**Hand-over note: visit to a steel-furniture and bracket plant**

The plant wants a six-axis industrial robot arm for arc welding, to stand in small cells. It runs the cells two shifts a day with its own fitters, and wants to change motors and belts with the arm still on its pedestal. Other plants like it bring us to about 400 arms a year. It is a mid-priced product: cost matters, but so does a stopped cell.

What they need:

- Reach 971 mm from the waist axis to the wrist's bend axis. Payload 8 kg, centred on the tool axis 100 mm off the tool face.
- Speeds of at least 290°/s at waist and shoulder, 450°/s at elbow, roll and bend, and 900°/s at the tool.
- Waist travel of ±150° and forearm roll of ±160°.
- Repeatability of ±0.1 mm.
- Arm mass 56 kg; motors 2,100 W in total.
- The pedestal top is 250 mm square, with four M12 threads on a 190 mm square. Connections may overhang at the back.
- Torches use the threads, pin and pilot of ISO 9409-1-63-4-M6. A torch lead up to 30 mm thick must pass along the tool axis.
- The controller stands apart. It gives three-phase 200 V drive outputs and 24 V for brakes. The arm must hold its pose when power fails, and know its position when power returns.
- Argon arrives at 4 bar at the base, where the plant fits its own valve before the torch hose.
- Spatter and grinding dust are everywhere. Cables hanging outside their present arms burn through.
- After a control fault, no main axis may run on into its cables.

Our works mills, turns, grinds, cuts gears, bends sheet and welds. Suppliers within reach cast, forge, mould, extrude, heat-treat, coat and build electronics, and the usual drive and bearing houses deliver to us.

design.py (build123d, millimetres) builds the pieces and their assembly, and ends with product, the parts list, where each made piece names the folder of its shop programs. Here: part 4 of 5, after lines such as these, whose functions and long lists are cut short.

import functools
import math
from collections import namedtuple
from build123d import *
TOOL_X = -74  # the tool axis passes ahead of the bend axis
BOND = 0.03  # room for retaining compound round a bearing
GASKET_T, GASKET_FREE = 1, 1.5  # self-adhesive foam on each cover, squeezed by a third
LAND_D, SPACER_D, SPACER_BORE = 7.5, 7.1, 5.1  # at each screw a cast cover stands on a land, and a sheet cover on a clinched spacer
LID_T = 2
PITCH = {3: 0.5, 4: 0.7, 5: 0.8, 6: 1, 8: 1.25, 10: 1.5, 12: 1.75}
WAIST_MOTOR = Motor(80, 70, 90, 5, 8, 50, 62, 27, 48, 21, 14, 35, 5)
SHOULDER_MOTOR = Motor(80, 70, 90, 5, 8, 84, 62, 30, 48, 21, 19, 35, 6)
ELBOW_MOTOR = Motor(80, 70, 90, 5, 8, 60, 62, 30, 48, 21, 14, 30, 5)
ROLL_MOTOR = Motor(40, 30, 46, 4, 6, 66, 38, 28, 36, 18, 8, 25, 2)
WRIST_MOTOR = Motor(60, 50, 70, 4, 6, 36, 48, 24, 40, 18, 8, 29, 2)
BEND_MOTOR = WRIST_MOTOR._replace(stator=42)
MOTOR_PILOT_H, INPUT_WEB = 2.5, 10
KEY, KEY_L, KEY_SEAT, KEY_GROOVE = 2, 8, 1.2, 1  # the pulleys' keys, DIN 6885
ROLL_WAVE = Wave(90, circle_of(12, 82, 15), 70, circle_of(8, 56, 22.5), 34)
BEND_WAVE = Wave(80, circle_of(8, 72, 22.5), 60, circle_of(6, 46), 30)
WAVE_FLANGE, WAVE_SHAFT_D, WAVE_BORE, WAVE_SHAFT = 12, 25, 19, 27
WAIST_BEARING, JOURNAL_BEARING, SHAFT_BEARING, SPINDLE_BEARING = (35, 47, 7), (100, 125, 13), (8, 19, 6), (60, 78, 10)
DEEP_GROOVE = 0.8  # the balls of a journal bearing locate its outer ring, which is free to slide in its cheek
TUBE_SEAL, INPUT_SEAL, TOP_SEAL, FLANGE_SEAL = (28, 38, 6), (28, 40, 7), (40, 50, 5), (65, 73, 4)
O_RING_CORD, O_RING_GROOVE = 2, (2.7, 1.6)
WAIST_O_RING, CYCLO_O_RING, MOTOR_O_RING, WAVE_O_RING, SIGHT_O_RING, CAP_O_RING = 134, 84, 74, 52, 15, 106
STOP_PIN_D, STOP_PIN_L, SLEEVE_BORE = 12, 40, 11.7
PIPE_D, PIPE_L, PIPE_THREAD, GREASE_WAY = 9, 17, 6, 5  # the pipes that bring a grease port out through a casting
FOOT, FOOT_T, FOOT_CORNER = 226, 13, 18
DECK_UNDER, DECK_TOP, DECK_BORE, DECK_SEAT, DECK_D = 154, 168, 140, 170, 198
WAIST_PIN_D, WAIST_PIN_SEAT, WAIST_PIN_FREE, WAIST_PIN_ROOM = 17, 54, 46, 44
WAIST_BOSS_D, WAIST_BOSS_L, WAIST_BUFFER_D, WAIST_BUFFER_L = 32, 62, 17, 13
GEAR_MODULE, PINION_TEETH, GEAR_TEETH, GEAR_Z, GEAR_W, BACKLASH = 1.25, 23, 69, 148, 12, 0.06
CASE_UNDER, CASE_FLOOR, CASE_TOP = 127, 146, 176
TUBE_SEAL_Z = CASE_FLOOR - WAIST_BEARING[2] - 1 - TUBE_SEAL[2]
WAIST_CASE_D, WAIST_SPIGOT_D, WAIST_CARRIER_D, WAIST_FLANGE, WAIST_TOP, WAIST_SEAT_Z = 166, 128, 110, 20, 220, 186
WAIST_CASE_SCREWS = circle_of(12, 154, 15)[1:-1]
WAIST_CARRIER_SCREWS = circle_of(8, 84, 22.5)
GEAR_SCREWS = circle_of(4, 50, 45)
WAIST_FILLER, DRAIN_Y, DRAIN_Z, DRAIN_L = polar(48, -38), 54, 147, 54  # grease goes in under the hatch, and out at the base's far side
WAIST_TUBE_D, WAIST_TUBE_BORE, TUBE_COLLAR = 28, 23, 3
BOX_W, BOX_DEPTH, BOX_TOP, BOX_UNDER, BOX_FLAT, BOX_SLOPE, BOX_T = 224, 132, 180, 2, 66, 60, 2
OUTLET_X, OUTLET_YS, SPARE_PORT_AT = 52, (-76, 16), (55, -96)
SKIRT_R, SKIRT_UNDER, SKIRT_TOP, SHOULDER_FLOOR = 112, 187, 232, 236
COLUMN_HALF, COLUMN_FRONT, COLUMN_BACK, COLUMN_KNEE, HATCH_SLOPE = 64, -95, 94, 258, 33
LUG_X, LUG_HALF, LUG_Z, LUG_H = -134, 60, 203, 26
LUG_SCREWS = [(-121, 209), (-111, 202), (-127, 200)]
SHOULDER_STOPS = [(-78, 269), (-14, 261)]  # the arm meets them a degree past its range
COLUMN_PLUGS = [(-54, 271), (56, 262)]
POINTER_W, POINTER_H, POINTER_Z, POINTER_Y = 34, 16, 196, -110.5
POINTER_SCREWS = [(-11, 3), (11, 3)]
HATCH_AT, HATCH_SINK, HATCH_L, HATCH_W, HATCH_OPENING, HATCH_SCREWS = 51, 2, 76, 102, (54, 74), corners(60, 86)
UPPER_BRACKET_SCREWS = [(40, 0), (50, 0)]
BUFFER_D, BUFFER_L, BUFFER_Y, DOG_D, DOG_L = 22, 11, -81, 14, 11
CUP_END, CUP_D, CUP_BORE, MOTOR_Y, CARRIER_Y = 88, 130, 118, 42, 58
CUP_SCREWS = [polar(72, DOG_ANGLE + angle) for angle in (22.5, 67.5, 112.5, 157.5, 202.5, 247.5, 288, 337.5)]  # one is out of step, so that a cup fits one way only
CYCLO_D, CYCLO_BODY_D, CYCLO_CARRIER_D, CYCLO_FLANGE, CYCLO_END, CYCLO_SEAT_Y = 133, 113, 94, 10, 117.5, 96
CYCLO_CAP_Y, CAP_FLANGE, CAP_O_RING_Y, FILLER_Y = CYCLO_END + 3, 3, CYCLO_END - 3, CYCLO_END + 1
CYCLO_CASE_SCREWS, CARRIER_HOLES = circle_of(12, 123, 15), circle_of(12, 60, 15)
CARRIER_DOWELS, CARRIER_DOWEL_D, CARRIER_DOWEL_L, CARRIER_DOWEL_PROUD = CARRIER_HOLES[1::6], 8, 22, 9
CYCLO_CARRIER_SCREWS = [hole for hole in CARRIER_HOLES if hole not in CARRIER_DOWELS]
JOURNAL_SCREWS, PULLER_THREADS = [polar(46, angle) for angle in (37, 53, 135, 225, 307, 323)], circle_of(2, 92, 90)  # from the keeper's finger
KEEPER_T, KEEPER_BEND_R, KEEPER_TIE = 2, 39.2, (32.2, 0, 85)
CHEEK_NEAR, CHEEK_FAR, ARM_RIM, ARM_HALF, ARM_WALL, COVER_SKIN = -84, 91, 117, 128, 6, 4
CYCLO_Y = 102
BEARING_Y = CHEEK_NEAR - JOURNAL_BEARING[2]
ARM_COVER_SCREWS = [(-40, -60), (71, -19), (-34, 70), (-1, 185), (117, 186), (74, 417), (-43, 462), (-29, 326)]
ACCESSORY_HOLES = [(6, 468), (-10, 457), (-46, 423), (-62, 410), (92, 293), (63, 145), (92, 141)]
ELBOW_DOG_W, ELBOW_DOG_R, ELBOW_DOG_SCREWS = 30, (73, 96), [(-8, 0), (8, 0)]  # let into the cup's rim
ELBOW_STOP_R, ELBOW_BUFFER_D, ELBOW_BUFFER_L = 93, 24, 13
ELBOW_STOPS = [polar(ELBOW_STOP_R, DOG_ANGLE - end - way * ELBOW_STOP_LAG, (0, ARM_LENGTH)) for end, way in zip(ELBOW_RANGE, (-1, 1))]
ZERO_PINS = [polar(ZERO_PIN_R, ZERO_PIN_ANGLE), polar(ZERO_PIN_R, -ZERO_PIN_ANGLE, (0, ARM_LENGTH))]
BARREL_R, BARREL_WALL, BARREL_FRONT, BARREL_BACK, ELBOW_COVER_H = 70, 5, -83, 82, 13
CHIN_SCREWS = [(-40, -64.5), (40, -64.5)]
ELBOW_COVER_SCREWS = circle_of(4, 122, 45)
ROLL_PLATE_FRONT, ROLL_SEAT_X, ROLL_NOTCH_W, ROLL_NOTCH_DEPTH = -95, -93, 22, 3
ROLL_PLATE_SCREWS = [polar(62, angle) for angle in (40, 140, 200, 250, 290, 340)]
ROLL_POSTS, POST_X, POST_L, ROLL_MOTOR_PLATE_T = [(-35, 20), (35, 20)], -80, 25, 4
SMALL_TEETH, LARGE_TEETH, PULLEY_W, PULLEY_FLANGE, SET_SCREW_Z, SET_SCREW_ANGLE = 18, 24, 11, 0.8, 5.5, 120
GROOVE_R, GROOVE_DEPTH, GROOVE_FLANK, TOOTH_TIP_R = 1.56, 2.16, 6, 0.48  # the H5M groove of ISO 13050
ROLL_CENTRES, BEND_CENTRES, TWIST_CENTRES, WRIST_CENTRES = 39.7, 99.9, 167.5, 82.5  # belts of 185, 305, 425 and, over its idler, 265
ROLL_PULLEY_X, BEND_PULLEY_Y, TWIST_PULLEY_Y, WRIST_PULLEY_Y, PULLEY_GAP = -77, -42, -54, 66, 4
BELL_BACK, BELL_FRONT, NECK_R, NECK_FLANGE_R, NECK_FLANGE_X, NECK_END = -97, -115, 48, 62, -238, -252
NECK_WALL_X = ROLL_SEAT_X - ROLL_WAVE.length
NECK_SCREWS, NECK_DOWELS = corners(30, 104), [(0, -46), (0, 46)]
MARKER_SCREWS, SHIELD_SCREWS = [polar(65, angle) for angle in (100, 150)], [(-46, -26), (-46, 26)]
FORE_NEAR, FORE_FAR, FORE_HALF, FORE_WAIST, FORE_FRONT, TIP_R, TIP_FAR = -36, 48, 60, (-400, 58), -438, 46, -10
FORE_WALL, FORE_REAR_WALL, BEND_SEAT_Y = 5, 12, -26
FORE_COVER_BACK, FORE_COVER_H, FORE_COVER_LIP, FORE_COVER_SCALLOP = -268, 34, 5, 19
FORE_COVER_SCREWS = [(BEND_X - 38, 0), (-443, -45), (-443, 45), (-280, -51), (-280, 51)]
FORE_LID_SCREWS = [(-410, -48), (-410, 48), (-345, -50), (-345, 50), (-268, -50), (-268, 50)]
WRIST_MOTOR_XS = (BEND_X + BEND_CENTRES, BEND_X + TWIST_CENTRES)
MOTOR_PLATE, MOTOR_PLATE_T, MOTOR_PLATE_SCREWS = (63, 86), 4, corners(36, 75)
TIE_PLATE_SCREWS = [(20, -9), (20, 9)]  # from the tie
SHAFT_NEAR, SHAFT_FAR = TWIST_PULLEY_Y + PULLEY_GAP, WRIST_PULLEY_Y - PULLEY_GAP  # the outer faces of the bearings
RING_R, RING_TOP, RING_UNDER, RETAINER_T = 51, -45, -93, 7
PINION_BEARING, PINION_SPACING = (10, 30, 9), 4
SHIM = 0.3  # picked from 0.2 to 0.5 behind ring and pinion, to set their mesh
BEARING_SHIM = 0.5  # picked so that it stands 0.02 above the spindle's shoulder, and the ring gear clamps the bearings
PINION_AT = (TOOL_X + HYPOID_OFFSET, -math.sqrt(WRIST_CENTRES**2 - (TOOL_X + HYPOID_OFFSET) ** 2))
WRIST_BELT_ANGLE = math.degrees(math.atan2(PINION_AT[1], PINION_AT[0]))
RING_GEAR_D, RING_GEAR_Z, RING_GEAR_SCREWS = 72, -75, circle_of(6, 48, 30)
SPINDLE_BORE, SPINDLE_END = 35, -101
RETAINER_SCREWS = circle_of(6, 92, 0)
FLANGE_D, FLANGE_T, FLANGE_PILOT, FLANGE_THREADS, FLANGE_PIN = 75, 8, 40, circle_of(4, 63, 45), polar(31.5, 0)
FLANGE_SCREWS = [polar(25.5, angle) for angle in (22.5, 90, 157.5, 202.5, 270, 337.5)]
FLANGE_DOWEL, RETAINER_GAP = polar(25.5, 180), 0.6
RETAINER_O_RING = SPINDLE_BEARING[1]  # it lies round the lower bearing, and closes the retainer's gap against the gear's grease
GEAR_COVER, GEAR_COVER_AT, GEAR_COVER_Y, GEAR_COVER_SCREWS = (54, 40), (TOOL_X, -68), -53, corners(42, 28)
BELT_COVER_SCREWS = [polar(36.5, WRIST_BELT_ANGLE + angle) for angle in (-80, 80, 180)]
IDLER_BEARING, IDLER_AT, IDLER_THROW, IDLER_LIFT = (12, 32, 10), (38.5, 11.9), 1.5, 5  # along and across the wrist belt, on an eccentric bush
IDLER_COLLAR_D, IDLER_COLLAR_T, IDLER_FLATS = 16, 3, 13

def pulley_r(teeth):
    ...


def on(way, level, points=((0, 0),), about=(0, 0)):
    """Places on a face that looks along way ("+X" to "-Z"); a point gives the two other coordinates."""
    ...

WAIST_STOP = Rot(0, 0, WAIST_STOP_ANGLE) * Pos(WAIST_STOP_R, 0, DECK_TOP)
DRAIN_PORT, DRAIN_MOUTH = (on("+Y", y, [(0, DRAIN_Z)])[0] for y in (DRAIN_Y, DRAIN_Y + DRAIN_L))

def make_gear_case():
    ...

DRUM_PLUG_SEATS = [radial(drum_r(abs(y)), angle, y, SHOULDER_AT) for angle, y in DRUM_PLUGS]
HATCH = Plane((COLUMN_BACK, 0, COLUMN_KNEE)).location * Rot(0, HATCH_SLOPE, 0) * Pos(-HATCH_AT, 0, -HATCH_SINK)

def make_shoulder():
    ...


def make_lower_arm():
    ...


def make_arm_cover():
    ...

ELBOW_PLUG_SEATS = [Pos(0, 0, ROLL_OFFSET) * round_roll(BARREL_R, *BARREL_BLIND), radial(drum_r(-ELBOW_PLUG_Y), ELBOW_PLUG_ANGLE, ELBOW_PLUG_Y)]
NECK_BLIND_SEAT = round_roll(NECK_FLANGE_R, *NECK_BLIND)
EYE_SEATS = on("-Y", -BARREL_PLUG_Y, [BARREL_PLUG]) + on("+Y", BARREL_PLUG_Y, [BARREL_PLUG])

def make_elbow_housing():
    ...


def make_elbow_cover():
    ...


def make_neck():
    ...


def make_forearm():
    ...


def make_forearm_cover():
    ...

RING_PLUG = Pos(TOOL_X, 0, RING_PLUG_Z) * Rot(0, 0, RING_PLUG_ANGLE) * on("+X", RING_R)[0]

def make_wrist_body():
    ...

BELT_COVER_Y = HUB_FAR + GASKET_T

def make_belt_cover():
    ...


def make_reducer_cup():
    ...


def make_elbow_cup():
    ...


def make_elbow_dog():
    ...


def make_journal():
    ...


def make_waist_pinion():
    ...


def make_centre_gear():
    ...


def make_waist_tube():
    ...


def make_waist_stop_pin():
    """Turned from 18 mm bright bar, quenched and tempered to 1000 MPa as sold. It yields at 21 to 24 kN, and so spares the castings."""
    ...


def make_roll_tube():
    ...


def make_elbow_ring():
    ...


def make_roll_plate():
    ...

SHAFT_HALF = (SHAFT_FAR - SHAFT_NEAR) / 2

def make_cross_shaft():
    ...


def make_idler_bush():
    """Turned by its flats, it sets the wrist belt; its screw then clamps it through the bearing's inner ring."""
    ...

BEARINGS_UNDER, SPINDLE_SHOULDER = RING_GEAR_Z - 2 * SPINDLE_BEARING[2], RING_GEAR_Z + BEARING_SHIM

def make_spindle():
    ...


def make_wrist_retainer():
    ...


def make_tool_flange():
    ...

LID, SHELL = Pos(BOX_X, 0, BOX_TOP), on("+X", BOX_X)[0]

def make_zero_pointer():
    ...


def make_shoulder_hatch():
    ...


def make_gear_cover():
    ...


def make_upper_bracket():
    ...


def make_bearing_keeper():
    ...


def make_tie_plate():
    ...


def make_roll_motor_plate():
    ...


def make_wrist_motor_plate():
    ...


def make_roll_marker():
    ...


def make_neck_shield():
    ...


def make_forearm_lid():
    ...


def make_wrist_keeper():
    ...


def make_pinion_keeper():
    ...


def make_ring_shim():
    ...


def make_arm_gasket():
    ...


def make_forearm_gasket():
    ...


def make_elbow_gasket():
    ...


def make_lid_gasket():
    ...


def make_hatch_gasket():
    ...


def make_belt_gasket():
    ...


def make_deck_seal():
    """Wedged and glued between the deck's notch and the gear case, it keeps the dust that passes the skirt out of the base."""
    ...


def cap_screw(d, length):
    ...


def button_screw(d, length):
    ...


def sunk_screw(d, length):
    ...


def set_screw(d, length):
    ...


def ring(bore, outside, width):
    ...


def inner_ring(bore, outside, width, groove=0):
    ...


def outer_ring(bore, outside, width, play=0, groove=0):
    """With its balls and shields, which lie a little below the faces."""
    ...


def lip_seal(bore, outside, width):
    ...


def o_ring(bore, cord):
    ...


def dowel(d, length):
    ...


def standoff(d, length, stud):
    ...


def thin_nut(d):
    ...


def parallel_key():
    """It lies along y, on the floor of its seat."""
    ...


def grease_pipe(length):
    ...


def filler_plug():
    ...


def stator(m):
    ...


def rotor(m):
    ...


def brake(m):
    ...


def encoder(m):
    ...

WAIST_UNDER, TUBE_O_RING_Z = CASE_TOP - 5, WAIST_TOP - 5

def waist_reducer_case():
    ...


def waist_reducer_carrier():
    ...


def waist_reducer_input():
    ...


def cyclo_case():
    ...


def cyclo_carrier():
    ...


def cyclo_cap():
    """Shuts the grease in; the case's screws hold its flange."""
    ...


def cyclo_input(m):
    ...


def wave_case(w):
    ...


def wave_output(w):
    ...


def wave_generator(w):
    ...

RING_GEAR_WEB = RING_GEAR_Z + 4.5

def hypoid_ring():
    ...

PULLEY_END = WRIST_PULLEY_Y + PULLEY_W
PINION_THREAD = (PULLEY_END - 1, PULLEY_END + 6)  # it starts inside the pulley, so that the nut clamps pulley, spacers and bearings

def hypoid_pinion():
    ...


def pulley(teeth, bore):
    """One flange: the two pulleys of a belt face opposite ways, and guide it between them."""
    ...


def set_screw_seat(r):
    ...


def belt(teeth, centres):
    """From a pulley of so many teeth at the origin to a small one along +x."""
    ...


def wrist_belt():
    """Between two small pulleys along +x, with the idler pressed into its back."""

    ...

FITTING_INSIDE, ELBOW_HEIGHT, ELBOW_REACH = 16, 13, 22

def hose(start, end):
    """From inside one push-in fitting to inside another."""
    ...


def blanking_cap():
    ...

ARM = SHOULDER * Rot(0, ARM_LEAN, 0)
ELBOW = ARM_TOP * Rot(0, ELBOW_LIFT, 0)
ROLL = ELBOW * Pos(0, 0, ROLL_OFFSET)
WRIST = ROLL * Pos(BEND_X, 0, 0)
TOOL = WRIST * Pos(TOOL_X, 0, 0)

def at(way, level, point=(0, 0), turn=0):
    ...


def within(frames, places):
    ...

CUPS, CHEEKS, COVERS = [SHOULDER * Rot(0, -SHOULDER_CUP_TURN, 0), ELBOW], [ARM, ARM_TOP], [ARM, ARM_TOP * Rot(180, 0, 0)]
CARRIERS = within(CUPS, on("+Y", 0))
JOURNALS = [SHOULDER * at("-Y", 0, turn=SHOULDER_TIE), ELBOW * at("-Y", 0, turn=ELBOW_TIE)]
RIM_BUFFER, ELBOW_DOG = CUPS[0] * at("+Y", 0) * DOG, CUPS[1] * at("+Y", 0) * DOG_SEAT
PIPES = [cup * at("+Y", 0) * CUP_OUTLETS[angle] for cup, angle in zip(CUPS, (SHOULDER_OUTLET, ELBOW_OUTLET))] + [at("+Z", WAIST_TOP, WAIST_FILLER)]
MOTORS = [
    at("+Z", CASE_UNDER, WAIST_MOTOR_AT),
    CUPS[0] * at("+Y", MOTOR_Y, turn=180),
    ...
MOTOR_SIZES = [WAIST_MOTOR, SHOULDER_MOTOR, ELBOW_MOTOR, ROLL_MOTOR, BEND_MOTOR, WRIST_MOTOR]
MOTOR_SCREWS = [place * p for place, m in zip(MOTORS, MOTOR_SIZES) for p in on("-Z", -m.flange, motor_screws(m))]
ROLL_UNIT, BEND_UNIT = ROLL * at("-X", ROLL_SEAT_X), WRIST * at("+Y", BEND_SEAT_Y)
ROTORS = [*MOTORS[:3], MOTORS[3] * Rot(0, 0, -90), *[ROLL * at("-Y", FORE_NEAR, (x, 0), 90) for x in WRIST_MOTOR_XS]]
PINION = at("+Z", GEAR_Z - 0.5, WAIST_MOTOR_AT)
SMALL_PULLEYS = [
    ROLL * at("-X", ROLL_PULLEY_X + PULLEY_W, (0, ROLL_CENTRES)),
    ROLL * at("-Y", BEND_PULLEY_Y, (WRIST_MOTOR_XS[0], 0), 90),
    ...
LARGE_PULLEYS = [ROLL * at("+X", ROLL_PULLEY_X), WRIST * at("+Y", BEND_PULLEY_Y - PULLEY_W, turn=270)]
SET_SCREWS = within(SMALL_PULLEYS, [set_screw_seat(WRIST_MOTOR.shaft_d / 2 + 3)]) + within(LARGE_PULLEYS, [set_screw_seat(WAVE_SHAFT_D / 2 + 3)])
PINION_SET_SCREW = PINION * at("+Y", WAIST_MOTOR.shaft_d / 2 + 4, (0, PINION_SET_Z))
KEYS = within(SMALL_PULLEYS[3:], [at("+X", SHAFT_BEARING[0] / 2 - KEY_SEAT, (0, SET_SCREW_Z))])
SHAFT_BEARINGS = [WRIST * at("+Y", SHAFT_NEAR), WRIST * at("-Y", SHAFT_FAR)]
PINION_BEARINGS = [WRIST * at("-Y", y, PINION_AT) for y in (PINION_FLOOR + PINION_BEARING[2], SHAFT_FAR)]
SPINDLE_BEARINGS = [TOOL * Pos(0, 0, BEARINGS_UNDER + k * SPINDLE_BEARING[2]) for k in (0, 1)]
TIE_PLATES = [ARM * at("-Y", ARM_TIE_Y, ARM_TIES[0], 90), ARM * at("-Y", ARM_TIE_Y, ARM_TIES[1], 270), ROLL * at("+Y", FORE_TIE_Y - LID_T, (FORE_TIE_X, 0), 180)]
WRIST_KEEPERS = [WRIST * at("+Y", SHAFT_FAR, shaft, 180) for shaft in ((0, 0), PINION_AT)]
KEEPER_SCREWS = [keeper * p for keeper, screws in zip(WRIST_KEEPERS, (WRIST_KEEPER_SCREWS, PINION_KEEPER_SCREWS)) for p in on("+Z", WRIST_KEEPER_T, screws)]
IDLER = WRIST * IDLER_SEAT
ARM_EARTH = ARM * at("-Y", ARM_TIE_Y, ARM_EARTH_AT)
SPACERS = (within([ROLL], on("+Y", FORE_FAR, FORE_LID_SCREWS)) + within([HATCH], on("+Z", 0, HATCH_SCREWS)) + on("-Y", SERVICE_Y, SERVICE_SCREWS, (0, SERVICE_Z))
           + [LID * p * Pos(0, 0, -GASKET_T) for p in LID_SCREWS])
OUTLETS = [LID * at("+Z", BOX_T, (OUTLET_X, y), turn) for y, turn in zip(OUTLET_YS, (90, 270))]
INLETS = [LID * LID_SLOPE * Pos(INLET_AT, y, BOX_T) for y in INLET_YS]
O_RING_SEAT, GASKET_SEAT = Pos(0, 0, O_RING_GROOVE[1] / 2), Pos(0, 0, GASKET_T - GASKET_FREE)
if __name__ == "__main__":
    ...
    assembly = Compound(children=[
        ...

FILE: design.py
        Location() * hose(INLETS[0], OUTLETS[0]),  # Supply hose-1
        Location() * hose(INLETS[1], OUTLETS[1]),  # Torch hose-1
        LID * at("+Z", BOX_T, SPARE_PORT_AT) * blanking_cap(),  # Blanking cap-1

        Location() * make_gear_case(),  # Gear case-1
        DRAIN_PORT * grease_pipe(DRAIN_L),  # Drain pipe-1
        *[p * grease_pipe(PIPE_L) for p in PIPES],  # Grease pipe
        *[p * button_screw(PIPE_THREAD, 6) for p in within(PIPES, [Pos(0, 0, PIPE_L)]) + [DRAIN_MOUTH]],  # Grease plug
        Pos(0, 0, DECK_TOP - 1) * make_deck_seal(),  # Deck seal-1
        MOTORS[0] * O_RING_SEAT * o_ring(MOTOR_O_RING, O_RING_CORD),  # Motor O-ring-1
        Pos(0, 0, TUBE_SEAL_Z) * lip_seal(*TUBE_SEAL),  # Waist lip seal-1
        at("-Z", CASE_FLOOR) * outer_ring(*WAIST_BEARING, BOND),  # Waist bearing outer-1
        at("-Z", CASE_FLOOR) * inner_ring(*WAIST_BEARING),  # Waist bearing inner-1
        MOTORS[0] * stator(WAIST_MOTOR),  # Waist motor stator-1
        ROTORS[0] * rotor(WAIST_MOTOR),  # Waist motor rotor-1
        MOTORS[0] * brake(WAIST_MOTOR),  # Waist brake-1
        MOTORS[0] * encoder(WAIST_MOTOR),  # Waist encoder-1
        PINION * make_waist_pinion(),  # Waist pinion-1
        PINION_SET_SCREW * set_screw(4, 4),  # Pinion set screw-1
        Pos(0, 0, GEAR_Z) * make_centre_gear(),  # Centre gear-1
        *[p * cap_screw(4, 12) for p in on("-Z", GEAR_Z + 5.5, GEAR_SCREWS)],  # Centre gear screw
        Location() * waist_reducer_case(),  # Waist reducer case-1
        Location() * waist_reducer_carrier(),  # Waist reducer output-1
        Location() * waist_reducer_input(),  # Waist reducer input-1
        Pos(0, 0, CASE_TOP) * O_RING_SEAT * o_ring(WAIST_O_RING, O_RING_CORD),  # Waist O-ring-1
        *[p * cap_screw(6, 35) for p in on("-Z", DECK_UNDER, WAIST_CASE_SCREWS)],  # Waist case screw
        *[p * cap_screw(8, 50) for p in on("-Z", WAIST_SEAT_Z, WAIST_CARRIER_SCREWS) + within(CARRIERS, on("+Z", CYCLO_SEAT_Y, CYCLO_CARRIER_SCREWS))],  # Carrier screw
        Location() * make_waist_tube(),  # Waist tube-1
        Pos(0, 0, TUBE_O_RING_Z) * o_ring(WAIST_TUBE_D, O_RING_CORD),  # Tube O-ring-1
        WAIST_STOP * make_waist_stop_pin(),  # Waist stop pin-1
        WAIST_STOP * Pos(0, 0, WAIST_PIN_FREE - WAIST_BUFFER_L) * ring(SLEEVE_BORE, WAIST_BUFFER_D, WAIST_BUFFER_L),  # Waist buffer-1
        *[p * dowel(STOP_PIN_D, STOP_PIN_L) for p in within([ARM], on("-Y", ARM_RIM - 1, ELBOW_STOPS))],  # Stop pin

        Location() * make_shoulder(),  # Shoulder-1
        *[p * ring(10.2, BUFFER_D, BUFFER_L) for p in on("-Y", BUFFER_Y, SHOULDER_STOPS)],  # Stop buffer
        *[p * cap_screw(10, 30) for p in on("-Y", BUFFER_Y - BUFFER_L, SHOULDER_STOPS)],  # Buffer screw
        *[p * set_screw(8, 8) for p in on("-Y", -COLUMN_HALF, COLUMN_PLUGS) + [ELBOW * EYE_SEATS[1]] + within([ARM], on("+Y", ARM_RIM, ZERO_PINS))],  # Thread plug
        *[p * set_screw(4, 4) for p in (*DRUM_PLUG_SEATS, *within([ELBOW], ELBOW_PLUG_SEATS), ROLL * NECK_BLIND_SEAT)],  # Blind plug
        *[p * button_screw(4, 6) for p in on("-Y", 2 - LUG_HALF, LUG_SCREWS)],  # Lug screw
        at("-Y", POINTER_Y, (0, POINTER_Z)) * make_zero_pointer(),  # Zero pointer-1
        *[p * button_screw(3, 6) for p in on("-Y", POINTER_Y - LID_T, POINTER_SCREWS, (0, POINTER_Z))],  # Pointer screw
        HATCH * GASKET_SEAT * make_hatch_gasket(),  # Hatch gasket-1
        HATCH * Pos(0, 0, GASKET_T) * make_shoulder_hatch(),  # Shoulder hatch-1
        *[HATCH * p * button_screw(4, 8) for p in on("+Z", GASKET_T + LID_T, HATCH_SCREWS)],  # Hatch screw
        Pos(0, 0, SHOULDER_FLOOR) * make_upper_bracket(),  # Upper bracket-1
        *[p * button_screw(4, 8) for p in on("+Z", SHOULDER_FLOOR + LID_T, UPPER_BRACKET_SCREWS)],  # Bracket screw

        CUPS[0] * at("+Y", 0) * make_reducer_cup(),  # Reducer cup-1
        CUPS[1] * at("+Y", 0) * make_elbow_cup(),  # Elbow cup-1
        *[p * cap_screw(6, 16) for p in within(CUPS, on("+Y", CUP_END - 6.5, CUP_SCREWS))],  # Cup screw
        *[p * dowel(CARRIER_DOWEL_D, CARRIER_DOWEL_L) for p in within(CARRIERS, on("-Z", CARRIER_Y + CARRIER_DOWEL_PROUD, CARRIER_DOWELS))],  # Carrier dowel
        *[p * at("+Y", CARRIER_Y - INPUT_SEAL[2]) * lip_seal(*INPUT_SEAL) for p in CUPS],  # Input lip seal
        *[p * at("+Y", CARRIER_Y) * O_RING_SEAT * o_ring(CYCLO_O_RING, O_RING_CORD) for p in CUPS],  # Carrier O-ring
        RIM_BUFFER * ring(6.2, DOG_D, DOG_L),  # Rim buffer-1
        RIM_BUFFER * Pos(0, 0, DOG_L) * button_screw(6, 20),  # Rim buffer screw-1
        ELBOW_DOG * make_elbow_dog(),  # Elbow dog-1
        *[ELBOW_DOG * p * cap_screw(6, 35) for p in on("+Z", ELBOW_DOG_R[1] - ELBOW_DOG_R[0], ELBOW_DOG_SCREWS)],  # Dog screw
        MOTORS[1] * stator(SHOULDER_MOTOR),  # Shoulder motor stator-1
        ROTORS[1] * rotor(SHOULDER_MOTOR),  # Shoulder motor rotor-1
        MOTORS[1] * brake(SHOULDER_MOTOR),  # Shoulder brake-1
        MOTORS[1] * encoder(SHOULDER_MOTOR),  # Shoulder encoder-1
        CHEEKS[0] * at("+Y", 0) * cyclo_case(),  # Shoulder reducer case-1
        CUPS[0] * at("+Y", 0) * cyclo_carrier(),  # Shoulder reducer output-1
        ROTORS[1] * Pos(0, 0, -MOTOR_Y) * cyclo_input(SHOULDER_MOTOR),  # Shoulder reducer input-1
        MOTORS[2] * stator(ELBOW_MOTOR),  # Elbow motor stator-1
        ROTORS[2] * rotor(ELBOW_MOTOR),  # Elbow motor rotor-1
        MOTORS[2] * brake(ELBOW_MOTOR),  # Elbow brake-1
        MOTORS[2] * encoder(ELBOW_MOTOR),  # Elbow encoder-1
        CHEEKS[1] * at("+Y", 0) * cyclo_case(),  # Elbow reducer case-1
        CUPS[1] * at("+Y", 0) * cyclo_carrier(),  # Elbow reducer output-1
        ROTORS[2] * Pos(0, 0, -MOTOR_Y) * cyclo_input(ELBOW_MOTOR),  # Elbow reducer input-1
        *[ROTORS[k] * Pos(0, 0, MOTOR_SIZES[k].shaft + INPUT_WEB) * cap_screw(5, 20) for k in (1, 2)],  # Input screw
        CHEEKS[0] * at("+Y", 0) * cyclo_cap(),  # Shoulder reducer cap-1
        CHEEKS[1] * at("+Y", 0) * cyclo_cap(),  # Elbow reducer cap-1
        *[p * at("+Y", CAP_O_RING_Y) * o_ring(CAP_O_RING, O_RING_CORD) for p in CHEEKS],  # Cap O-ring
        *[p * at("+Y", FILLER_Y) * filler_plug() for p in CHEEKS],  # Filler plug
        *[p * cap_screw(5, 16) for p in MOTOR_SCREWS[:12]],  # Main motor screw
        *[p * cap_screw(5, 25) for p in within(CHEEKS, on("+Y", CYCLO_Y + CYCLO_FLANGE + CAP_FLANGE, CYCLO_CASE_SCREWS))],  # Cheek screw
        *[p * make_journal() for p in JOURNALS],  # Journal
        *[p * cap_screw(4, 30) for p in within(JOURNALS, on("+Z", KEEPER_T - BEARING_Y, JOURNAL_SCREWS))],  # Journal screw
        *[p * Pos(0, 0, -CHEEK_NEAR) * outer_ring(*JOURNAL_BEARING, groove=DEEP_GROOVE) for p in JOURNALS],  # Journal bearing outer
        *[p * Pos(0, 0, -CHEEK_NEAR) * inner_ring(*JOURNAL_BEARING, DEEP_GROOVE) for p in JOURNALS],  # Journal bearing inner
        *[p * Pos(0, 0, -BEARING_Y) * make_bearing_keeper() for p in JOURNALS],  # Bearing keeper

        ARM * make_lower_arm(),  # Lower arm-1
        *[ARM * p * ring(SLEEVE_BORE, ELBOW_BUFFER_D, ELBOW_BUFFER_L) for p in on("-Y", CHEEK_FAR - 1, ELBOW_STOPS)],  # Elbow buffer
        ARM_EARTH * cap_screw(4, 6),  # Earth screw-1
        *[p * make_tie_plate() for p in TIE_PLATES],  # Tie plate
        *[p * button_screw(4, 8) for p in within(TIE_PLATES, on("+Z", LID_T, TIE_PLATE_SCREWS))],  # Tie plate screw
        *[p * at("-Y", -ARM_RIM) * GASKET_SEAT * make_arm_gasket() for p in COVERS],  # Arm gasket
        *[p * ring(SPACER_BORE, SPACER_D, GASKET_T + LID_T) for p in SPACERS],  # Cover spacer
        *[p * make_arm_cover() for p in COVERS],  # Arm cover
        *[p * cap_screw(4, 12) for p in within(COVERS, on("-Y", 5 - ARM_HALF, ARM_COVER_SCREWS))],  # Arm cover screw
        *[p * set_screw(5, 6) for p in within(COVERS, on("-Y", -ARM_HALF, ACCESSORY_HOLES))],  # Accessory plug

        ELBOW * make_elbow_housing(),  # Elbow housing-1
        ELBOW * at("+Y", 0) * make_elbow_ring(),  # Elbow ring-1
        ELBOW * EYE_SEATS[0] * cap_screw(8, 8),  # Feeder boss screw-1
        *[ROLL * p * cap_screw(4, 6) for p in on("-X", BARREL_FRONT, CHIN_SCREWS)],  # Chin screw
        ROLL * at("+X", BARREL_BACK) * GASKET_SEAT * make_elbow_gasket(),  # Elbow gasket-1
        ROLL * at("+X", BARREL_BACK + GASKET_T) * make_elbow_cover(),  # Elbow cover-1
        *[ROLL * p * cap_screw(4, 12) for p in on("+X", BARREL_BACK + GASKET_T + 5, ELBOW_COVER_SCREWS)],  # Elbow cover screw
        ROLL * at("+X", 0) * make_roll_plate(),  # Roll plate-1
        *[ROLL * p * cap_screw(5, 16) for p in on("-X", ROLL_PLATE_FRONT + 5.5, ROLL_PLATE_SCREWS)],  # Roll plate screw
        ROLL_UNIT * wave_case(ROLL_WAVE),  # Roll reducer case-1
        ROLL_UNIT * wave_output(ROLL_WAVE),  # Roll reducer output-1
        ROLL_UNIT * wave_generator(ROLL_WAVE),  # Roll reducer input-1
        *[p * O_RING_SEAT * o_ring(WAVE_O_RING, O_RING_CORD) for p in (ROLL_UNIT, BEND_UNIT)],  # Wave O-ring
        *[ROLL_UNIT * p * cap_screw(3, 20) for p in on("+Z", WAVE_FLANGE, ROLL_WAVE.case_screws)],  # Roll case screw
        *[ROLL * p * standoff(4, POST_L, 6) for p in on("+X", POST_X, ROLL_POSTS)],  # Roll standoff
        ROLL * at("+X", POST_X + POST_L) * make_roll_motor_plate(),  # Roll motor plate-1
        *[ROLL * p * cap_screw(4, 10) for p in on("+X", POST_X + POST_L + ROLL_MOTOR_PLATE_T, ROLL_POSTS)],  # Standoff screw
        MOTORS[3] * stator(ROLL_MOTOR),  # Roll motor stator-1
        ROTORS[3] * rotor(ROLL_MOTOR),  # Roll motor rotor-1
        MOTORS[3] * brake(ROLL_MOTOR),  # Roll brake-1
        MOTORS[3] * encoder(ROLL_MOTOR),  # Roll encoder-1
        *[p * cap_screw(4, 10) for p in MOTOR_SCREWS[12:]],  # Small motor screw
        *[p * pulley(SMALL_TEETH, WRIST_MOTOR.shaft_d) for p in SMALL_PULLEYS],  # Small pulley
        *[p * pulley(LARGE_TEETH, WAVE_SHAFT_D) for p in LARGE_PULLEYS],  # Large pulley
        *[p * set_screw(3, 3) for p in SET_SCREWS],  # Set screw
        *[p * parallel_key() for p in KEYS],  # Pulley key
        ROLL * at("+X", ROLL_PULLEY_X + PULLEY_W / 2, turn=90) * belt(LARGE_TEETH, ROLL_CENTRES),  # Roll belt-1
        ROLL * at("+X", 0) * make_roll_tube(),  # Roll tube-1

        ROLL * make_neck(),  # Neck-1
        *[ROLL * p * cap_screw(4, 16) for p in on("-X", NECK_WALL_X - 8, ROLL_WAVE.output_screws)],  # Neck screw
        ROLL * at("+X", BELL_FRONT - 3) * make_roll_marker(),  # Roll marker-1
        *[ROLL * p * cap_screw(3, 10) for p in on("-X", BELL_FRONT - 3, MARKER_SCREWS)],  # Marker screw
        ROLL * at("+X", NECK_END - LID_T) * make_neck_shield(),  # Neck shield-1
        *[ROLL * p * button_screw(3, 6) for p in on("-X", NECK_END - LID_T, SHIELD_SCREWS)],  # Shield screw
        *[ROLL * p * dowel(5, 12) for p in on("+X", NECK_END - 6, NECK_DOWELS)],  # Neck dowel
        ROLL * make_forearm(),  # Forearm-1
        *[ROLL * p * cap_screw(6, 25) for p in on("-X", NECK_END - FORE_REAR_WALL, NECK_SCREWS)],  # Forearm screw
        BEND_UNIT * wave_case(BEND_WAVE),  # Bend reducer case-1
        BEND_UNIT * wave_output(BEND_WAVE),  # Bend reducer output-1
        BEND_UNIT * Rot(0, 0, 270) * wave_generator(BEND_WAVE),  # Bend reducer input-1
        *[BEND_UNIT * p * cap_screw(3, 20) for p in on("+Z", WAVE_FLANGE, BEND_WAVE.case_screws)],  # Bend case screw
        *[ROLL * at("-Y", FORE_NEAR, (x, 0)) * make_wrist_motor_plate() for x in WRIST_MOTOR_XS],  # Wrist motor plate
        *[ROLL * p * cap_screw(4, 12) for x in WRIST_MOTOR_XS for p in on("-Y", FORE_NEAR - MOTOR_PLATE_T, MOTOR_PLATE_SCREWS, (x, 0))],  # Motor plate screw
        MOTORS[4] * stator(BEND_MOTOR),  # Bend motor stator-1
        ROTORS[4] * rotor(BEND_MOTOR),  # Bend motor rotor-1
        MOTORS[4] * brake(BEND_MOTOR),  # Bend brake-1
        MOTORS[4] * encoder(BEND_MOTOR),  # Bend encoder-1
        MOTORS[5] * stator(WRIST_MOTOR),  # Twist motor stator-1
        ROTORS[5] * rotor(WRIST_MOTOR),  # Twist motor rotor-1
        MOTORS[5] * brake(WRIST_MOTOR),  # Twist brake-1
        MOTORS[5] * encoder(WRIST_MOTOR),  # Twist encoder-1
        WRIST * at("+Y", BEND_PULLEY_Y - PULLEY_W / 2) * belt(LARGE_TEETH, BEND_CENTRES),  # Bend belt-1
        WRIST * at("+Y", TWIST_PULLEY_Y - PULLEY_W / 2) * belt(SMALL_TEETH, TWIST_CENTRES),  # Twist belt-1
        ROLL * at("-Y", FORE_NEAR) * GASKET_SEAT * make_forearm_gasket(),  # Forearm gasket-1
        ROLL * make_forearm_cover(),  # Forearm cover-1
        *[ROLL * p * cap_screw(4, 12) for p in on("-Y", FORE_NEAR - GASKET_T - FORE_COVER_LIP, FORE_COVER_SCREWS)],  # Forearm cover screw
        ROLL * at("+Y", FORE_FAR) * GASKET_SEAT * make_lid_gasket(),  # Lid gasket-1
        ROLL * at("-Y", FORE_FAR + GASKET_T + LID_T) * make_forearm_lid(),  # Forearm lid-1
        *[ROLL * p * button_screw(4, 8) for p in on("+Y", FORE_FAR + GASKET_T + LID_T, FORE_LID_SCREWS)],  # Forearm lid screw

        WRIST * make_wrist_body(),  # Wrist body-1
        WRIST * RING_PLUG * set_screw(6, 6),  # Ring plug-1
        *[BEND_UNIT * p * cap_screw(4, 16) for p in on("+Z", BEND_WAVE.length + 8, BEND_WAVE.output_screws)],  # Wrist screw
        WRIST * at("+Y", SHAFT_FAR - SHAFT_HALF, turn=270) * make_cross_shaft(),  # Cross shaft-1
        *[p * outer_ring(*SHAFT_BEARING) for p in SHAFT_BEARINGS],  # Shaft bearing outer
        *[p * inner_ring(*SHAFT_BEARING) for p in SHAFT_BEARINGS],  # Shaft bearing inner
        *[p * outer_ring(*PINION_BEARING) for p in PINION_BEARINGS],  # Pinion bearing outer
        *[p * inner_ring(*PINION_BEARING) for p in PINION_BEARINGS],  # Pinion bearing inner
        WRIST * at("+Y", 0, PINION_AT, 270) * hypoid_pinion(),  # Hypoid pinion-1
        PINION_BEARINGS[0] * Pos(0, 0, PINION_BEARING[2]) * ring(10.1, 16, SHIM),  # Pinion shim-1
        *[p * Pos(0, 0, -PINION_SPACING) * ring(10.1, 16, PINION_SPACING) for p in PINION_BEARINGS],  # Pinion spacer
        PINION_BEARINGS[0] * Pos(0, 0, -PINION_SPACING) * ring(24, 29.9, PINION_SPACING),  # Outer spacer-1
        WRIST * at("+Y", PULLEY_END, PINION_AT) * ring(8.4, 16, 1.6),  # Pinion washer-1
        WRIST * at("+Y", PULLEY_END + 1.6, PINION_AT) * thin_nut(8),  # Pinion nut-1
        WRIST_KEEPERS[0] * make_wrist_keeper(),  # Wrist keeper-1
        WRIST_KEEPERS[1] * make_pinion_keeper(),  # Pinion keeper-1
        *[p * sunk_screw(3, 10) for p in KEEPER_SCREWS],  # Wrist keeper screw
        IDLER * ring(12.1, IDLER_COLLAR_D, IDLER_LIFT),  # Idler spacer-1
        IDLER * make_idler_bush(),  # Idler bush-1
        IDLER * Pos(0, 0, IDLER_LIFT) * outer_ring(*IDLER_BEARING),  # Idler bearing outer-1
        IDLER * Pos(0, 0, IDLER_LIFT) * inner_ring(*IDLER_BEARING),  # Idler bearing inner-1
        IDLER * Pos(IDLER_THROW, 0, IDLER_LIFT + IDLER_BEARING[2] + IDLER_COLLAR_T) * button_screw(5, 30),  # Idler screw-1
        WRIST * at("+Y", WRIST_PULLEY_Y + PULLEY_W / 2, turn=-WRIST_BELT_ANGLE) * wrist_belt(),  # Wrist belt-1

        WRIST * at("-Y", BELT_COVER_Y) * make_belt_gasket(),  # Belt gasket-1
        WRIST * make_belt_cover(),  # Belt cover-1
        *[WRIST * p * cap_screw(4, 12) for p in on("+Y", BELT_COVER_Y + 5, BELT_COVER_SCREWS)],  # Belt cover screw
        WRIST * at("-Y", GEAR_COVER_Y, GEAR_COVER_AT) * make_gear_cover(),  # Gear cover-1
        WRIST * at("+Y", GEAR_COVER_Y, (TOOL_X, PINION_AT[1])) * O_RING_SEAT * o_ring(SIGHT_O_RING, O_RING_CORD),  # Sight O-ring-1
        *[WRIST * p * button_screw(3, 6) for p in on("-Y", GEAR_COVER_Y - LID_T, GEAR_COVER_SCREWS, GEAR_COVER_AT)],  # Gear cover screw
        TOOL * make_spindle(),  # Spindle-1
        *[p * outer_ring(*SPINDLE_BEARING) for p in SPINDLE_BEARINGS],  # Spindle bearing outer
        *[p * inner_ring(*SPINDLE_BEARING) for p in SPINDLE_BEARINGS],  # Spindle bearing inner
        TOOL * Pos(0, 0, RING_GEAR_Z) * ring(60.1, 65, BEARING_SHIM),  # Bearing shim-1
        TOOL * Pos(0, 0, SPINDLE_SHOULDER) * make_ring_shim(),  # Ring shim-1
        TOOL * hypoid_ring(),  # Hypoid ring-1
        *[TOOL * p * cap_screw(4, 10) for p in on("+Z", RING_GEAR_WEB, RING_GEAR_SCREWS)],  # Ring gear screw
        TOOL * at("-Z", RING_TOP - 9 + TOP_SEAL[2]) * lip_seal(*TOP_SEAL),  # Top lip seal-1
        TOOL * Pos(0, 0, BEARINGS_UNDER - FLANGE_SEAL[2]) * lip_seal(*FLANGE_SEAL),  # Flange lip seal-1
        TOOL * make_wrist_retainer(),  # Wrist retainer-1
        TOOL * Pos(0, 0, RING_UNDER - RETAINER_GAP) * O_RING_SEAT * o_ring(RETAINER_O_RING, O_RING_CORD),  # Retainer O-ring-1
        *[TOOL * p * cap_screw(3, 10) for p in on("-Z", RING_UNDER - RETAINER_T + 3.5, RETAINER_SCREWS)],  # Retainer screw
        TOOL * make_tool_flange(),  # Tool flange-1
        TOOL * at("-Z", SPINDLE_END + 6, FLANGE_DOWEL) * dowel(4, 12),  # Flange dowel-1
        *[TOOL * p * cap_screw(4, 10) for p in on("-Z", SPINDLE_END - FLANGE_T + 4.5, FLANGE_SCREWS)],  # Flange screw
    ])

    # ------------------------------------------------------------ pieces
    WHITE, BLACK, CAST, BAR, SHEET = "#e9ecf2 paint", "#15161c paint", "aluminium A356", "aluminium 6061-T6", "steel DC01"
    AXES = ["Waist", "Shoulder", "Elbow", "Roll", "Bend", "Twist"]

    def made(material, finish, *names):
        return {name: {"folder": name.lower().replace(" ", "_"), "material": material, "finish": finish} for name in names}

    def bought(what, *names, **more):
        return {name: {"bought": what, **more} for name in names}

    def threads(d, points, start, end, male=False):
        return [{"male": male, "d": d, "pitch": PITCH[d], "from": [*p, start], "to": [*p, end]} for p in points]

    def screws(size, finish, *names):
        return bought(f"{size} with thread lock", *names, **finish)

    def servo(axis, watts, torque, hold, grams, option=""):
        what = f"AC servo motor 200 V {watts} W, {torque} N m, 6000 rpm, with {option}24 V spring brake {hold} N m and 17-bit absolute encoder"
        shares = {"motor stator": (0.55, "dark grey paint"), "motor rotor": (0.18, "steel"), "brake": (0.22, "aluminium"), "encoder": (0.05, "black plastic")}
        m = MOTOR_SIZES[AXES.index(axis)]
        shaft_end = {"motor rotor": threads(5, MIDDLE, m.shaft, m.shaft - 12)} if m.key > KEY else {}
        return {f"{axis} {part}": {"bought": what, "finish": finish, "grams": round(grams * share), "threads": shaft_end.get(part, [])} for part, (share, finish) in shares.items()}

    def reducer(axis, what, grams, tapped_holes):
        return {f"{axis} reducer {part}": {"bought": what, "finish": "steel", "material": "alloy steel 42CrMo4", "grams": mass, "threads": tapped_holes.get(part, [])}
                for part, mass in zip(("case", "output", "input", "cap"), grams)}

    def bearing(name, what, grams):
        return {f"{name} {part}": {"bought": what, "finish": "steel", "material": "bearing steel 100Cr6", "grams": round(grams * share)} for part, share in (("outer", 0.7), ("inner", 0.3))}

    def rubber(what, name, grams, material="rubber NBR", finish="black rubber"):
        return bought(what, name, material=material, finish=finish, grams=grams)

    def timing_pulley(name, teeth, bore, grams):
        ends = {end: list(set_screw_seat(r).position) for end, r in (("from", pulley_r(teeth) - GROOVE_DEPTH), ("to", bore / 2))}
        return bought(f"timing pulley HTD {teeth}-5M-9, hard anodised, bore {bore} H7 with keyway {KEY} P9", name, finish="aluminium", material="aluminium 7075-T6", grams=grams,
                      threads=[{"male": False, "d": 3, "pitch": PITCH[3], **ends}])

    def extension(name, length, grams):
        return bought(f"grease port extension M6 x {length}, male-female, with thread sealant", name, **BRIGHT, grams=grams,
                      threads=threads(PIPE_THREAD, MIDDLE, length, length - 8) + threads(PIPE_THREAD, MIDDLE, 0, -6, True))

    MIDDLE, BRIGHT, DARK = [(0, 0)], {"finish": "zinc steel"}, {"finish": "blackened steel"}
    FILLER = {"cap": threads(10, MIDDLE, FILLER_Y, FILLER_Y - 8)}
    BULKHEAD = threads(12, MIDDLE, 0, -FITTING_INSIDE, True)
    pieces = {
        # Base, gear case, shoulder, lower arm, elbow housing, neck, forearm and wrist body are A356-T6, solution treated and aged before machining; listed as A356
        **made(CAST, WHITE, "Base", "Shoulder", "Lower arm", "Arm cover", "Elbow housing", "Elbow cover", "Neck", "Forearm", "Forearm cover", "Wrist body", "Belt cover"),
        **made(CAST, "aluminium", "Gear case"),
        **made(BAR, WHITE, "Reducer cup", "Elbow cup", "Roll plate", "Wrist retainer"),
        **made(BAR, BLACK, "Elbow ring"),
        **made("steel C45", "steel", "Journal", "Cross shaft", "Waist tube", "Idler bush"),
        **made("steel C45", "zinc steel", "Elbow dog"),
        **made("stainless steel 304", "steel", "Ring shim"),
        **made("alloy steel 42CrMo4", "blackened steel", "Spindle", "Tool flange", "Waist stop pin"),
        **made("case-hardening steel 16MnCr5", "steel", "Waist pinion", "Centre gear"),
        **made("acetal (POM)", "white plastic", "Roll tube"),
        **made(SHEET, WHITE, "Zero pointer"),
        **made(SHEET, BLACK, "Service plate", "Roll marker", "Neck shield"),
        **made(SHEET, "zinc steel", "Lower bracket", "Upper bracket", "Bearing keeper", "Tie plate", "Jumper hood"),
        **made("mild steel S235", "zinc steel", "Roll motor plate", "Wrist motor plate", "Wrist keeper", "Pinion keeper"),
        **made("aluminium 5052-H32", WHITE, "Box shell", "Box lid", "Corner plate", "Shoulder hatch", "Zero block", "Forearm lid", "Gear cover"),
        **made("aluminium 5052-H32", "aluminium", "Rating plate", "Bottom cover"),
        **made("foam", "light grey rubber", "Arm gasket", "Forearm gasket", "Elbow gasket", "Lid gasket", "Hatch gasket", "Service gasket", "Belt gasket", "Deck seal"),
        **made("FR4", "green plastic", "Encoder board"),
        # Motors, reducers and the hypoid pair have usual frame sizes; their lengths, ratios and end caps are made to order
        **servo("Waist", 400, 1.27, 1.8, 1900, "shaft oil seal, "), **servo("Shoulder", 1000, 3.18, 3.8, 3400, "shaft oil seal, "), **servo("Elbow", 550, 1.75, 2.5, 2350, "shaft oil seal, "),
        **servo("Roll", 150, 0.48, 0.5, 750), **servo("Bend", 150, 0.48, 0.5, 920), **servo("Twist", 100, 0.32, 0.39, 790),
        **reducer("Waist", "hollow cycloidal reducer 32:1, 176 N m rated, 441 N m peak, with angular-contact main bearings", (2500, 2700, 350),
                  {"case": threads(6, WAIST_CASE_SCREWS, CASE_TOP, CASE_TOP + WAIST_FLANGE), "output": threads(PIPE_THREAD, [WAIST_FILLER], WAIST_TOP, WAIST_TOP - 8),
                   "input": threads(4, GEAR_SCREWS, GEAR_Z + GEAR_W, GEAR_Z + GEAR_W + 8)}),
        **reducer("Shoulder", "cycloidal reducer 25N 107:1, 245 N m rated, 612 N m peak, with angular-contact main bearings", (1250, 2250, 150, 200), FILLER),
        **reducer("Elbow", "cycloidal reducer 25N 70:1, 245 N m rated, 612 N m peak, with angular-contact main bearings", (1250, 2250, 190, 200), FILLER),
        **reducer("Roll", "hollow strain wave reducer size 20, 50:1, sealed, with crossed roller bearing", (380, 720, 110),
                  {"output": threads(4, ROLL_WAVE.output_screws, ROLL_WAVE.length, ROLL_WAVE.length - 10)}),
        **reducer("Bend", "hollow strain wave reducer size 17, high-torque series, 50:1, 21 N m rated, 44 N m peak, sealed, with crossed roller bearing", (270, 420, 100),
                  {"output": threads(4, BEND_WAVE.output_screws, BEND_WAVE.length, BEND_WAVE.length - 10)}),
        **bought("hypoid reducer set 30:1, hardened and lapped", "Hypoid ring", finish="steel", material="case-hardening steel 16MnCr5", grams=115),
        **bought("hypoid reducer set 30:1, hardened and lapped", "Hypoid pinion", finish="steel", material="case-hardening steel 16MnCr5", grams=38,
                 threads=threads(8, MIDDLE, *PINION_THREAD, True)),
        **bearing("Waist bearing", "ball bearing 6807, 35 x 47 x 7", 29),
        **bearing("Journal bearing", "sealed ball bearing 6820, 100 x 125 x 13", 310),
        **bearing("Spindle bearing", "angular-contact ball bearing 7812, 60 x 78 x 10, paired back to back with preload", 105),
        **bearing("Pinion bearing", "sealed angular-contact ball bearing 7200 B, 10 x 30 x 9, paired back to back with preload", 32),
        **bearing("Idler bearing", "sealed ball bearing 6201, 12 x 32 x 10", 37),
        **timing_pulley("Small pulley", SMALL_TEETH, WRIST_MOTOR.shaft_d, 14), **timing_pulley("Large pulley", LARGE_TEETH, WAVE_SHAFT_D, 15),
        **bought("parallel key DIN 6885 A, 2 x 2 x 8", "Pulley key", finish="steel", material="steel C45"),
        **extension("Grease pipe", PIPE_L, 7), **extension("Drain pipe", DRAIN_L, 23),
        **bought("BEARING 698", "Shaft bearing outer", "Shaft bearing inner"),
        **rubber("lip seal 28 x 38 x 6", "Waist lip seal", 6), **rubber("lip seal 28 x 40 x 7", "Input lip seal", 8, "rubber FKM"),
        **rubber("lip seal 40 x 50 x 5", "Top lip seal", 7), **rubber("lip seal 65 x 73 x 4", "Flange lip seal", 7),
        **bought(f"ORING {WAIST_O_RING}x2", "Waist O-ring"), **bought(f"ORING {CYCLO_O_RING}x2", "Carrier O-ring"),
        **bought(f"ORING {WAVE_O_RING}x2", "Wave O-ring"), **bought(f"ORING {MOTOR_O_RING}x2", "Motor O-ring"), **bought(f"ORING {RETAINER_O_RING}x2", "Retainer O-ring"),
        **bought(f"ORING {WAIST_TUBE_D}x2", "Tube O-ring"), **bought(f"ORING {SIGHT_O_RING}x2", "Sight O-ring"), **bought(f"ORING {CAP_O_RING}x2", "Cap O-ring"),
        **rubber("toothed belt HTD 185-5M-9", "Roll belt", 7, "rubber CR"), **rubber("toothed belt HTD 305-5M-9", "Bend belt", 11, "rubber CR"),
        **rubber("toothed belt HTD 425-5M-9", "Twist belt", 15, "rubber CR"), **rubber("toothed belt HTD 265-5M-9", "Wrist belt", 9, "rubber CR"),
        # A buffer's screw clamps its steel bush; bush and urethane are drawn as one
        **rubber("urethane buffer on a steel bush 22 x 10.2 x 11", "Stop buffer", 8, "TPU"),
        **rubber("urethane buffer on a steel bush 14 x 6.2 x 11", "Rim buffer", 4, "TPU"),
        **rubber("urethane sleeve 90 Shore A, 17 x 11.7 x 13", "Waist buffer", 2, "TPU"), **rubber("urethane sleeve 90 Shore A, 24 x 11.7 x 13", "Elbow buffer", 5, "TPU"),
        **bought("hardened dowel pin ISO 8734, 12 m6 x 40", "Stop pin", finish="steel", material="bearing steel 100Cr6"),
        **bought("hardened dowel pin ISO 8734, 8 m6 x 22", "Carrier dowel", finish="steel", material="bearing steel 100Cr6"),
        **rubber("self-adhesive foam sealing strip 5 x 1.5", "Box seal", 1, "foam", "light grey rubber"),
        **rubber("PU tube 10 x 6.5", "Jumper tube", 4, "TPU", "#4fa6bd plastic"), **rubber("push-in blanking cap 8", "Blanking cap", 2, "LDPE", "#8fd0d6 plastic"),
        **bought("PU tube 6 x 4", "Supply hose", "Torch hose", material="TPU", finish="#4fa6bd plastic", grams=2),
        **bought("push-in bulkhead elbow M12, tube 10 to tube 6", "Gas elbow", finish="black plastic", material="PBT-GF30", grams=30, threads=BULKHEAD),
        **bought("push-in bulkhead coupling M12, tube 6", "Gas coupling", finish="#6fb2dc plastic", material="PBT-GF30", grams=20, threads=BULKHEAD),
        **bought("flanged round socket MS3102 28-21, sealed, 37 poles, 500 V 13 A", "Motor socket", finish="aluminium", grams=90),
        **bought("flanged round socket MS3102 28-11, sealed, 22 poles, keyed apart", "Encoder socket", finish="aluminium", grams=70),
        **bought("AA cell holder with leads", "Cell holder", finish="black plastic", material="PP", grams=9),
        **bought("lithium cell ER14505, AA, for encoder backup", "Backup cell", finish="#7a3fa0 plastic", grams=18),
        **bought("STANDOFF M3x10", "Board standoff"), **bought("CLINCH M4", "Lid nut", "Bracket nut"), **bought("CLINCH M3", "Socket nut"),
        **bought("STUD M4x10", "Earth stud"), **bought("ISO10511 M4", "Earth nut", "Corner nut"), **bought("ISO10511 M3", "Holder nut"),
        **bought("self-clinching standoff, plain bore 5.1, for a 7.1 hole, 3 long", "Cover spacer", **BRIGHT),
        **bought("ground steel spacer ring 10.1 x 16 x 4", "Pinion spacer", finish="steel"), **bought("ground steel spacer ring 24 x 29.9 x 4, matched to the inner one", "Outer spacer", finish="steel"),
        **bought("shim ring 10.1 x 16 x 0.3", "Pinion shim", finish="steel"), **bought("shim ring 60.1 x 65 x 0.5", "Bearing shim", finish="steel"),
        **bought("ISO7089 M8", "Pinion washer", **BRIGHT), **screws("ISO4035 M8", BRIGHT, "Pinion nut"), **bought("steel spacer ring 12.1 x 16 x 5", "Idler spacer", finish="steel"),
        **bought("hex standoff M4 x 25, male-female", "Roll standoff", **BRIGHT, grams=8, threads=threads(4, MIDDLE, POST_L, POST_L - 8) + threads(4, MIDDLE, 0, -6, True)),
        # The anchor bolts go on 20 mm into the cell's steel bed; they are drawn down to the floor only
        **bought("socket head screw M12, class 12.9", "Anchor bolt", **DARK, hosted=True, threads=threads(12, MIDDLE, 0, -FOOT_T - 2.5, True)),
        **bought("ISO7089 M12", "Anchor washer", **DARK), **bought("ISO4035 M12", "Fitting nut"),
        # Thread lock also seals the threads that open into grease.
        **screws("ISO4762 M10x30", BRIGHT, "Buffer screw"), **screws("ISO4762 M8x50 class 12.9, tightened to 32 N m", DARK, "Carrier screw"), **screws("ISO4762 M8x8", BRIGHT, "Feeder boss screw"),
        **screws("ISO4762 M6x35", DARK, "Waist case screw", "Dog screw"), **screws("ISO4762 M6x25", DARK, "Forearm screw"), **screws("ISO4762 M6x16", DARK, "Cup screw"),
        **screws("ISO4762 M5x25", DARK, "Cheek screw"), **screws("ISO4762 M5x20", DARK, "Input screw"), **screws("ISO4762 M5x16", DARK, "Main motor screw", "Roll plate screw"),
        **screws("ISO4762 M5x10", DARK, "Box screw"), **screws("ISO4762 M5x8", BRIGHT, "Front screw"), **screws("ISO4762 M4x16", DARK, "Neck screw", "Wrist screw"), **screws("ISO4762 M4x30", DARK, "Journal screw"),
        **screws("ISO4762 M4x12", BRIGHT, "Zero screw", "Centre gear screw", "Arm cover screw", "Elbow cover screw", "Motor plate screw", "Forearm cover screw", "Belt cover screw"),
        **screws("ISO4762 M4x10", DARK, "Standoff screw", "Small motor screw", "Ring gear screw", "Flange screw"), **screws("ISO4762 M4x6", BRIGHT, "Earth screw", "Chin screw"),
        **screws("ISO4762 M3x20", DARK, "Roll case screw", "Bend case screw"), **screws("ISO4762 M3x10", DARK, "Marker screw", "Retainer screw"),
        **screws("ISO7380 M6x20", DARK, "Rim buffer screw"), **screws("ISO7380 M4x6", BRIGHT, "Lug screw"), **screws("ISO7380 M3x8", BRIGHT, "Socket screw"),
        **screws("ISO7380 M6x6", BRIGHT, "Grease plug"), **screws("ISO7380 M5x30", DARK, "Idler screw"),
        **screws("ISO7380 M4x8", BRIGHT, "Bottom screw", "Service screw", "Lid screw", "Hatch screw", "Bracket screw", "Tie plate screw", "Forearm lid screw"),
        **screws("ISO7380 M3x6", BRIGHT, "Rating screw", "Board screw", "Pointer screw", "Shield screw", "Gear cover screw"),
        **screws("ISO10642 M3x10", DARK, "Wrist keeper screw"),
        **screws("ISO4026 M8x8", DARK, "Thread plug"), **screws("ISO4026 M6x6", DARK, "Ring plug"), **screws("ISO4026 M5x6", DARK, "Accessory plug"),
        **screws("ISO4026 M4x4", DARK, "Pinion set screw", "Blind plug"), **screws("ISO4026 M3x3", DARK, "Set screw"),
        **bought("screw plug with collar and sealing ring, M10 x 8", "Filler plug", **BRIGHT, grams=7, threads=threads(10, MIDDLE, 0, -8, True)),
        **bought("ISO7380 M3x8", "Holder screw", **BRIGHT), **bought("ISO4762 M4x10", "Corner screw", **DARK), **bought("ISO2338 5x12", "Neck dowel"), **bought("ISO2338 4x12", "Flange dowel"),
    }

    # ------------------------------------------------------------ what moves as one
    def copies(text):
        """ "Base, Cup screw 1..8, Journal 2" as a list of copies."""
        names = []
        for item in text.split(","):
            name, _, span = item.strip().rpartition(" ")
            numbers = [int(n) for n in span.split("..")] if span[0].isdigit() else None
            names += [f"{name}-{k}" for k in range(numbers[0], numbers[-1] + 1)] if numbers else [f"{item.strip()}-1"]
        return names

    def casing(axis):
        return f"{axis} motor stator, {axis} brake, {axis} encoder"

    def share(name, count, k, before=0):
        """The k-th set of so many copies."""
        return f"{name} {before + count * (k - 1) + 1}..{before + count * k}"

    def drum_side(axis, k):
        return (f"{share('Cup screw', 8, k)}, Input lip seal {k}, Carrier O-ring {k}, Grease pipe {k}, Grease plug {k}, {casing(axis)}, {axis} reducer output, "
                f"{share('Carrier screw', 10, k, 8)}, {share('Carrier dowel', 2, k)}, {share('Main motor screw', 4, k + 1)}, Journal {k}, {share('Journal screw', 6, k)}, Journal bearing inner {k}, Bearing keeper {k}")

    bodies = {
        "base": copies("Base"),
        "shoulder": copies(f"""Shoulder, Waist reducer output, Carrier screw 1..8, Waist tube, Tube O-ring, Stop buffer 1..2, Buffer screw 1..2, Thread plug 1..2, Lug screw 1..3, Zero pointer, Pointer screw 1..2,
            Reducer cup, Rim buffer, Rim buffer screw, Blind plug 1..7, Grease pipe 3, Grease plug 3, Hatch gasket, Cover spacer 7..10, Shoulder hatch, Hatch screw 1..4, Upper bracket, Bracket screw 1..2, {drum_side('Shoulder', 1)}"""),
        "lower arm": copies("""Lower arm, Shoulder reducer case, Shoulder reducer cap, Elbow reducer case, Elbow reducer cap, Cap O-ring 1..2, Filler plug 1..2,
            Cheek screw 1..24, Journal bearing outer 1..2, Stop pin 1..2, Elbow buffer 1..2, Thread plug 4..5, Earth screw, Tie plate 1..2, Tie plate screw 1..4,
            Arm gasket 1..2, Arm cover 1..2, Arm cover screw 1..16, Accessory plug 1..14"""),
        "elbow": copies(f"""Elbow housing, Elbow cup, Elbow dog, Dog screw 1..2, {drum_side('Elbow', 2)}, Elbow ring, Feeder boss screw, Thread plug 3, Blind plug 8..9, Chin screw 1..2,
            Elbow gasket, Elbow cover, Elbow cover screw 1..4, Roll plate, Roll plate screw 1..6,
            Roll reducer case, Wave O-ring 1, Roll case screw 1..12, Roll standoff 1..2, Roll motor plate, Standoff screw 1..2, {casing('Roll')}, Small motor screw 1..4, Roll belt"""),
        "forearm": copies(f"""Neck, Blind plug 10, Roll reducer output, Roll tube, Neck screw 1..8, Roll marker, Marker screw 1..2, Neck shield, Shield screw 1..2, Neck dowel 1..2, Forearm, Forearm screw 1..4,
            Bend reducer case, Wave O-ring 2, Bend case screw 1..8, Wrist motor plate 1..2, Motor plate screw 1..8, {casing('Bend')}, {casing('Twist')}, Small motor screw 5..12, Bend belt,
            Twist belt, Tie plate 3, Tie plate screw 5..6, Forearm gasket, Forearm cover, Forearm cover screw 1..5, Lid gasket, Cover spacer 1..6, Forearm lid, Forearm lid screw 1..6"""),
        "wrist": copies("""Wrist body, Ring plug, Bend reducer output, Wrist screw 1..6, Shaft bearing outer 2, Pinion bearing outer 1..2, Outer spacer, Wrist keeper, Pinion keeper, Wrist keeper screw 1..7,
            Wrist belt, Idler spacer, Idler bush, Idler bearing inner, Idler screw, Belt gasket, Belt cover, Belt cover screw 1..3, Sight O-ring,
            Gear cover, Gear cover screw 1..4, Spindle bearing outer 1..2, Top lip seal, Flange lip seal, Wrist retainer, Retainer O-ring, Retainer screw 1..6"""),
        "flange": copies("Spindle, Spindle bearing inner 1..2, Bearing shim, Ring shim, Hypoid ring, Ring gear screw 1..6, Tool flange, Flange dowel, Flange screw 1..6"),
        "waist input": copies("Waist reducer input, Centre gear, Centre gear screw 1..4, Waist bearing inner"),
        "waist rotor": copies("Waist motor rotor, Waist pinion, Pinion set screw"),
        "shoulder rotor": copies("Shoulder motor rotor, Shoulder reducer input, Input screw 1"),
        "elbow rotor": copies("Elbow motor rotor, Elbow reducer input, Input screw 2"),
        "roll input": copies("Roll reducer input, Large pulley 1, Set screw 7"),
        "roll rotor": copies("Roll motor rotor, Small pulley 1, Set screw 1"),
        "bend input": copies("Bend reducer input, Large pulley 2, Set screw 8, Shaft bearing outer 1"),
        "bend rotor": copies("Bend motor rotor, Small pulley 2, Set screw 2"),
        "hypoid pinion": copies("Hypoid pinion, Pinion shim, Pinion bearing inner 1..2, Pinion spacer 1..2, Small pulley 6, Pulley key 3, Set screw 6, Pinion washer, Pinion nut"),
        "belt idler": copies("Idler bearing outer"),
        "cross shaft": copies("Cross shaft, Shaft bearing inner 1..2, Small pulley 4..5, Pulley key 1..2, Set screw 4..5"),
        "twist rotor": copies("Twist motor rotor, Small pulley 3, Set screw 3"),
    }

    def point(frame, *xyz):
        return [round(v, 4) for v in (frame * Pos(*xyz)).position]

    def toward(frame, *xyz):
        return [round(v, 6) for v in (frame * Pos(*(xyz or (0, 0, 1)))).position - frame.position]

    def hinge(name, fixed, moving, frame, *limits):
        return {"name": name, "type": "hinge", "on": fixed, "moves": moving, "at": point(frame), "axis": toward(frame), **({"range": list(limits)} if limits else {})}

    def shaft(name, fixed, frame):
        return hinge(name, fixed, name, frame)

    def geared(follower, driver, pair, **how):
        return {"follows": follower, "drive": driver, "between": copies(pair), **how}

    def joined(how, *pairs):
        return [[*copies(pair), how] for pair in pairs]

    # ------------------------------------------------------------ order of assembly
    ABOVE, BELOW, FAR, NEAR, REAR, FRONT = [0, 0, 1], [0, 0, -1], [0, 1, 0], [0, -1, 0], [1, 0, 0], [-1, 0, 0]
    AHEAD, BEHIND, OVER, UNDER = toward(ROLL, -1, 0, 0), toward(ROLL, 1, 0, 0), toward(ROLL), toward(ROLL, 0, 0, -1)

    def put(way, travel, *steps):
        return [{"put": [step] if step[0] == "@" else copies(step), "from": way, "travel": travel} for step in steps]

    def group(name, first, *steps):
        return {"group": name, "steps": [{"put": copies(first)}, *steps]}

    def motor(axis):
        return f"{casing(axis)}, {axis} motor rotor"
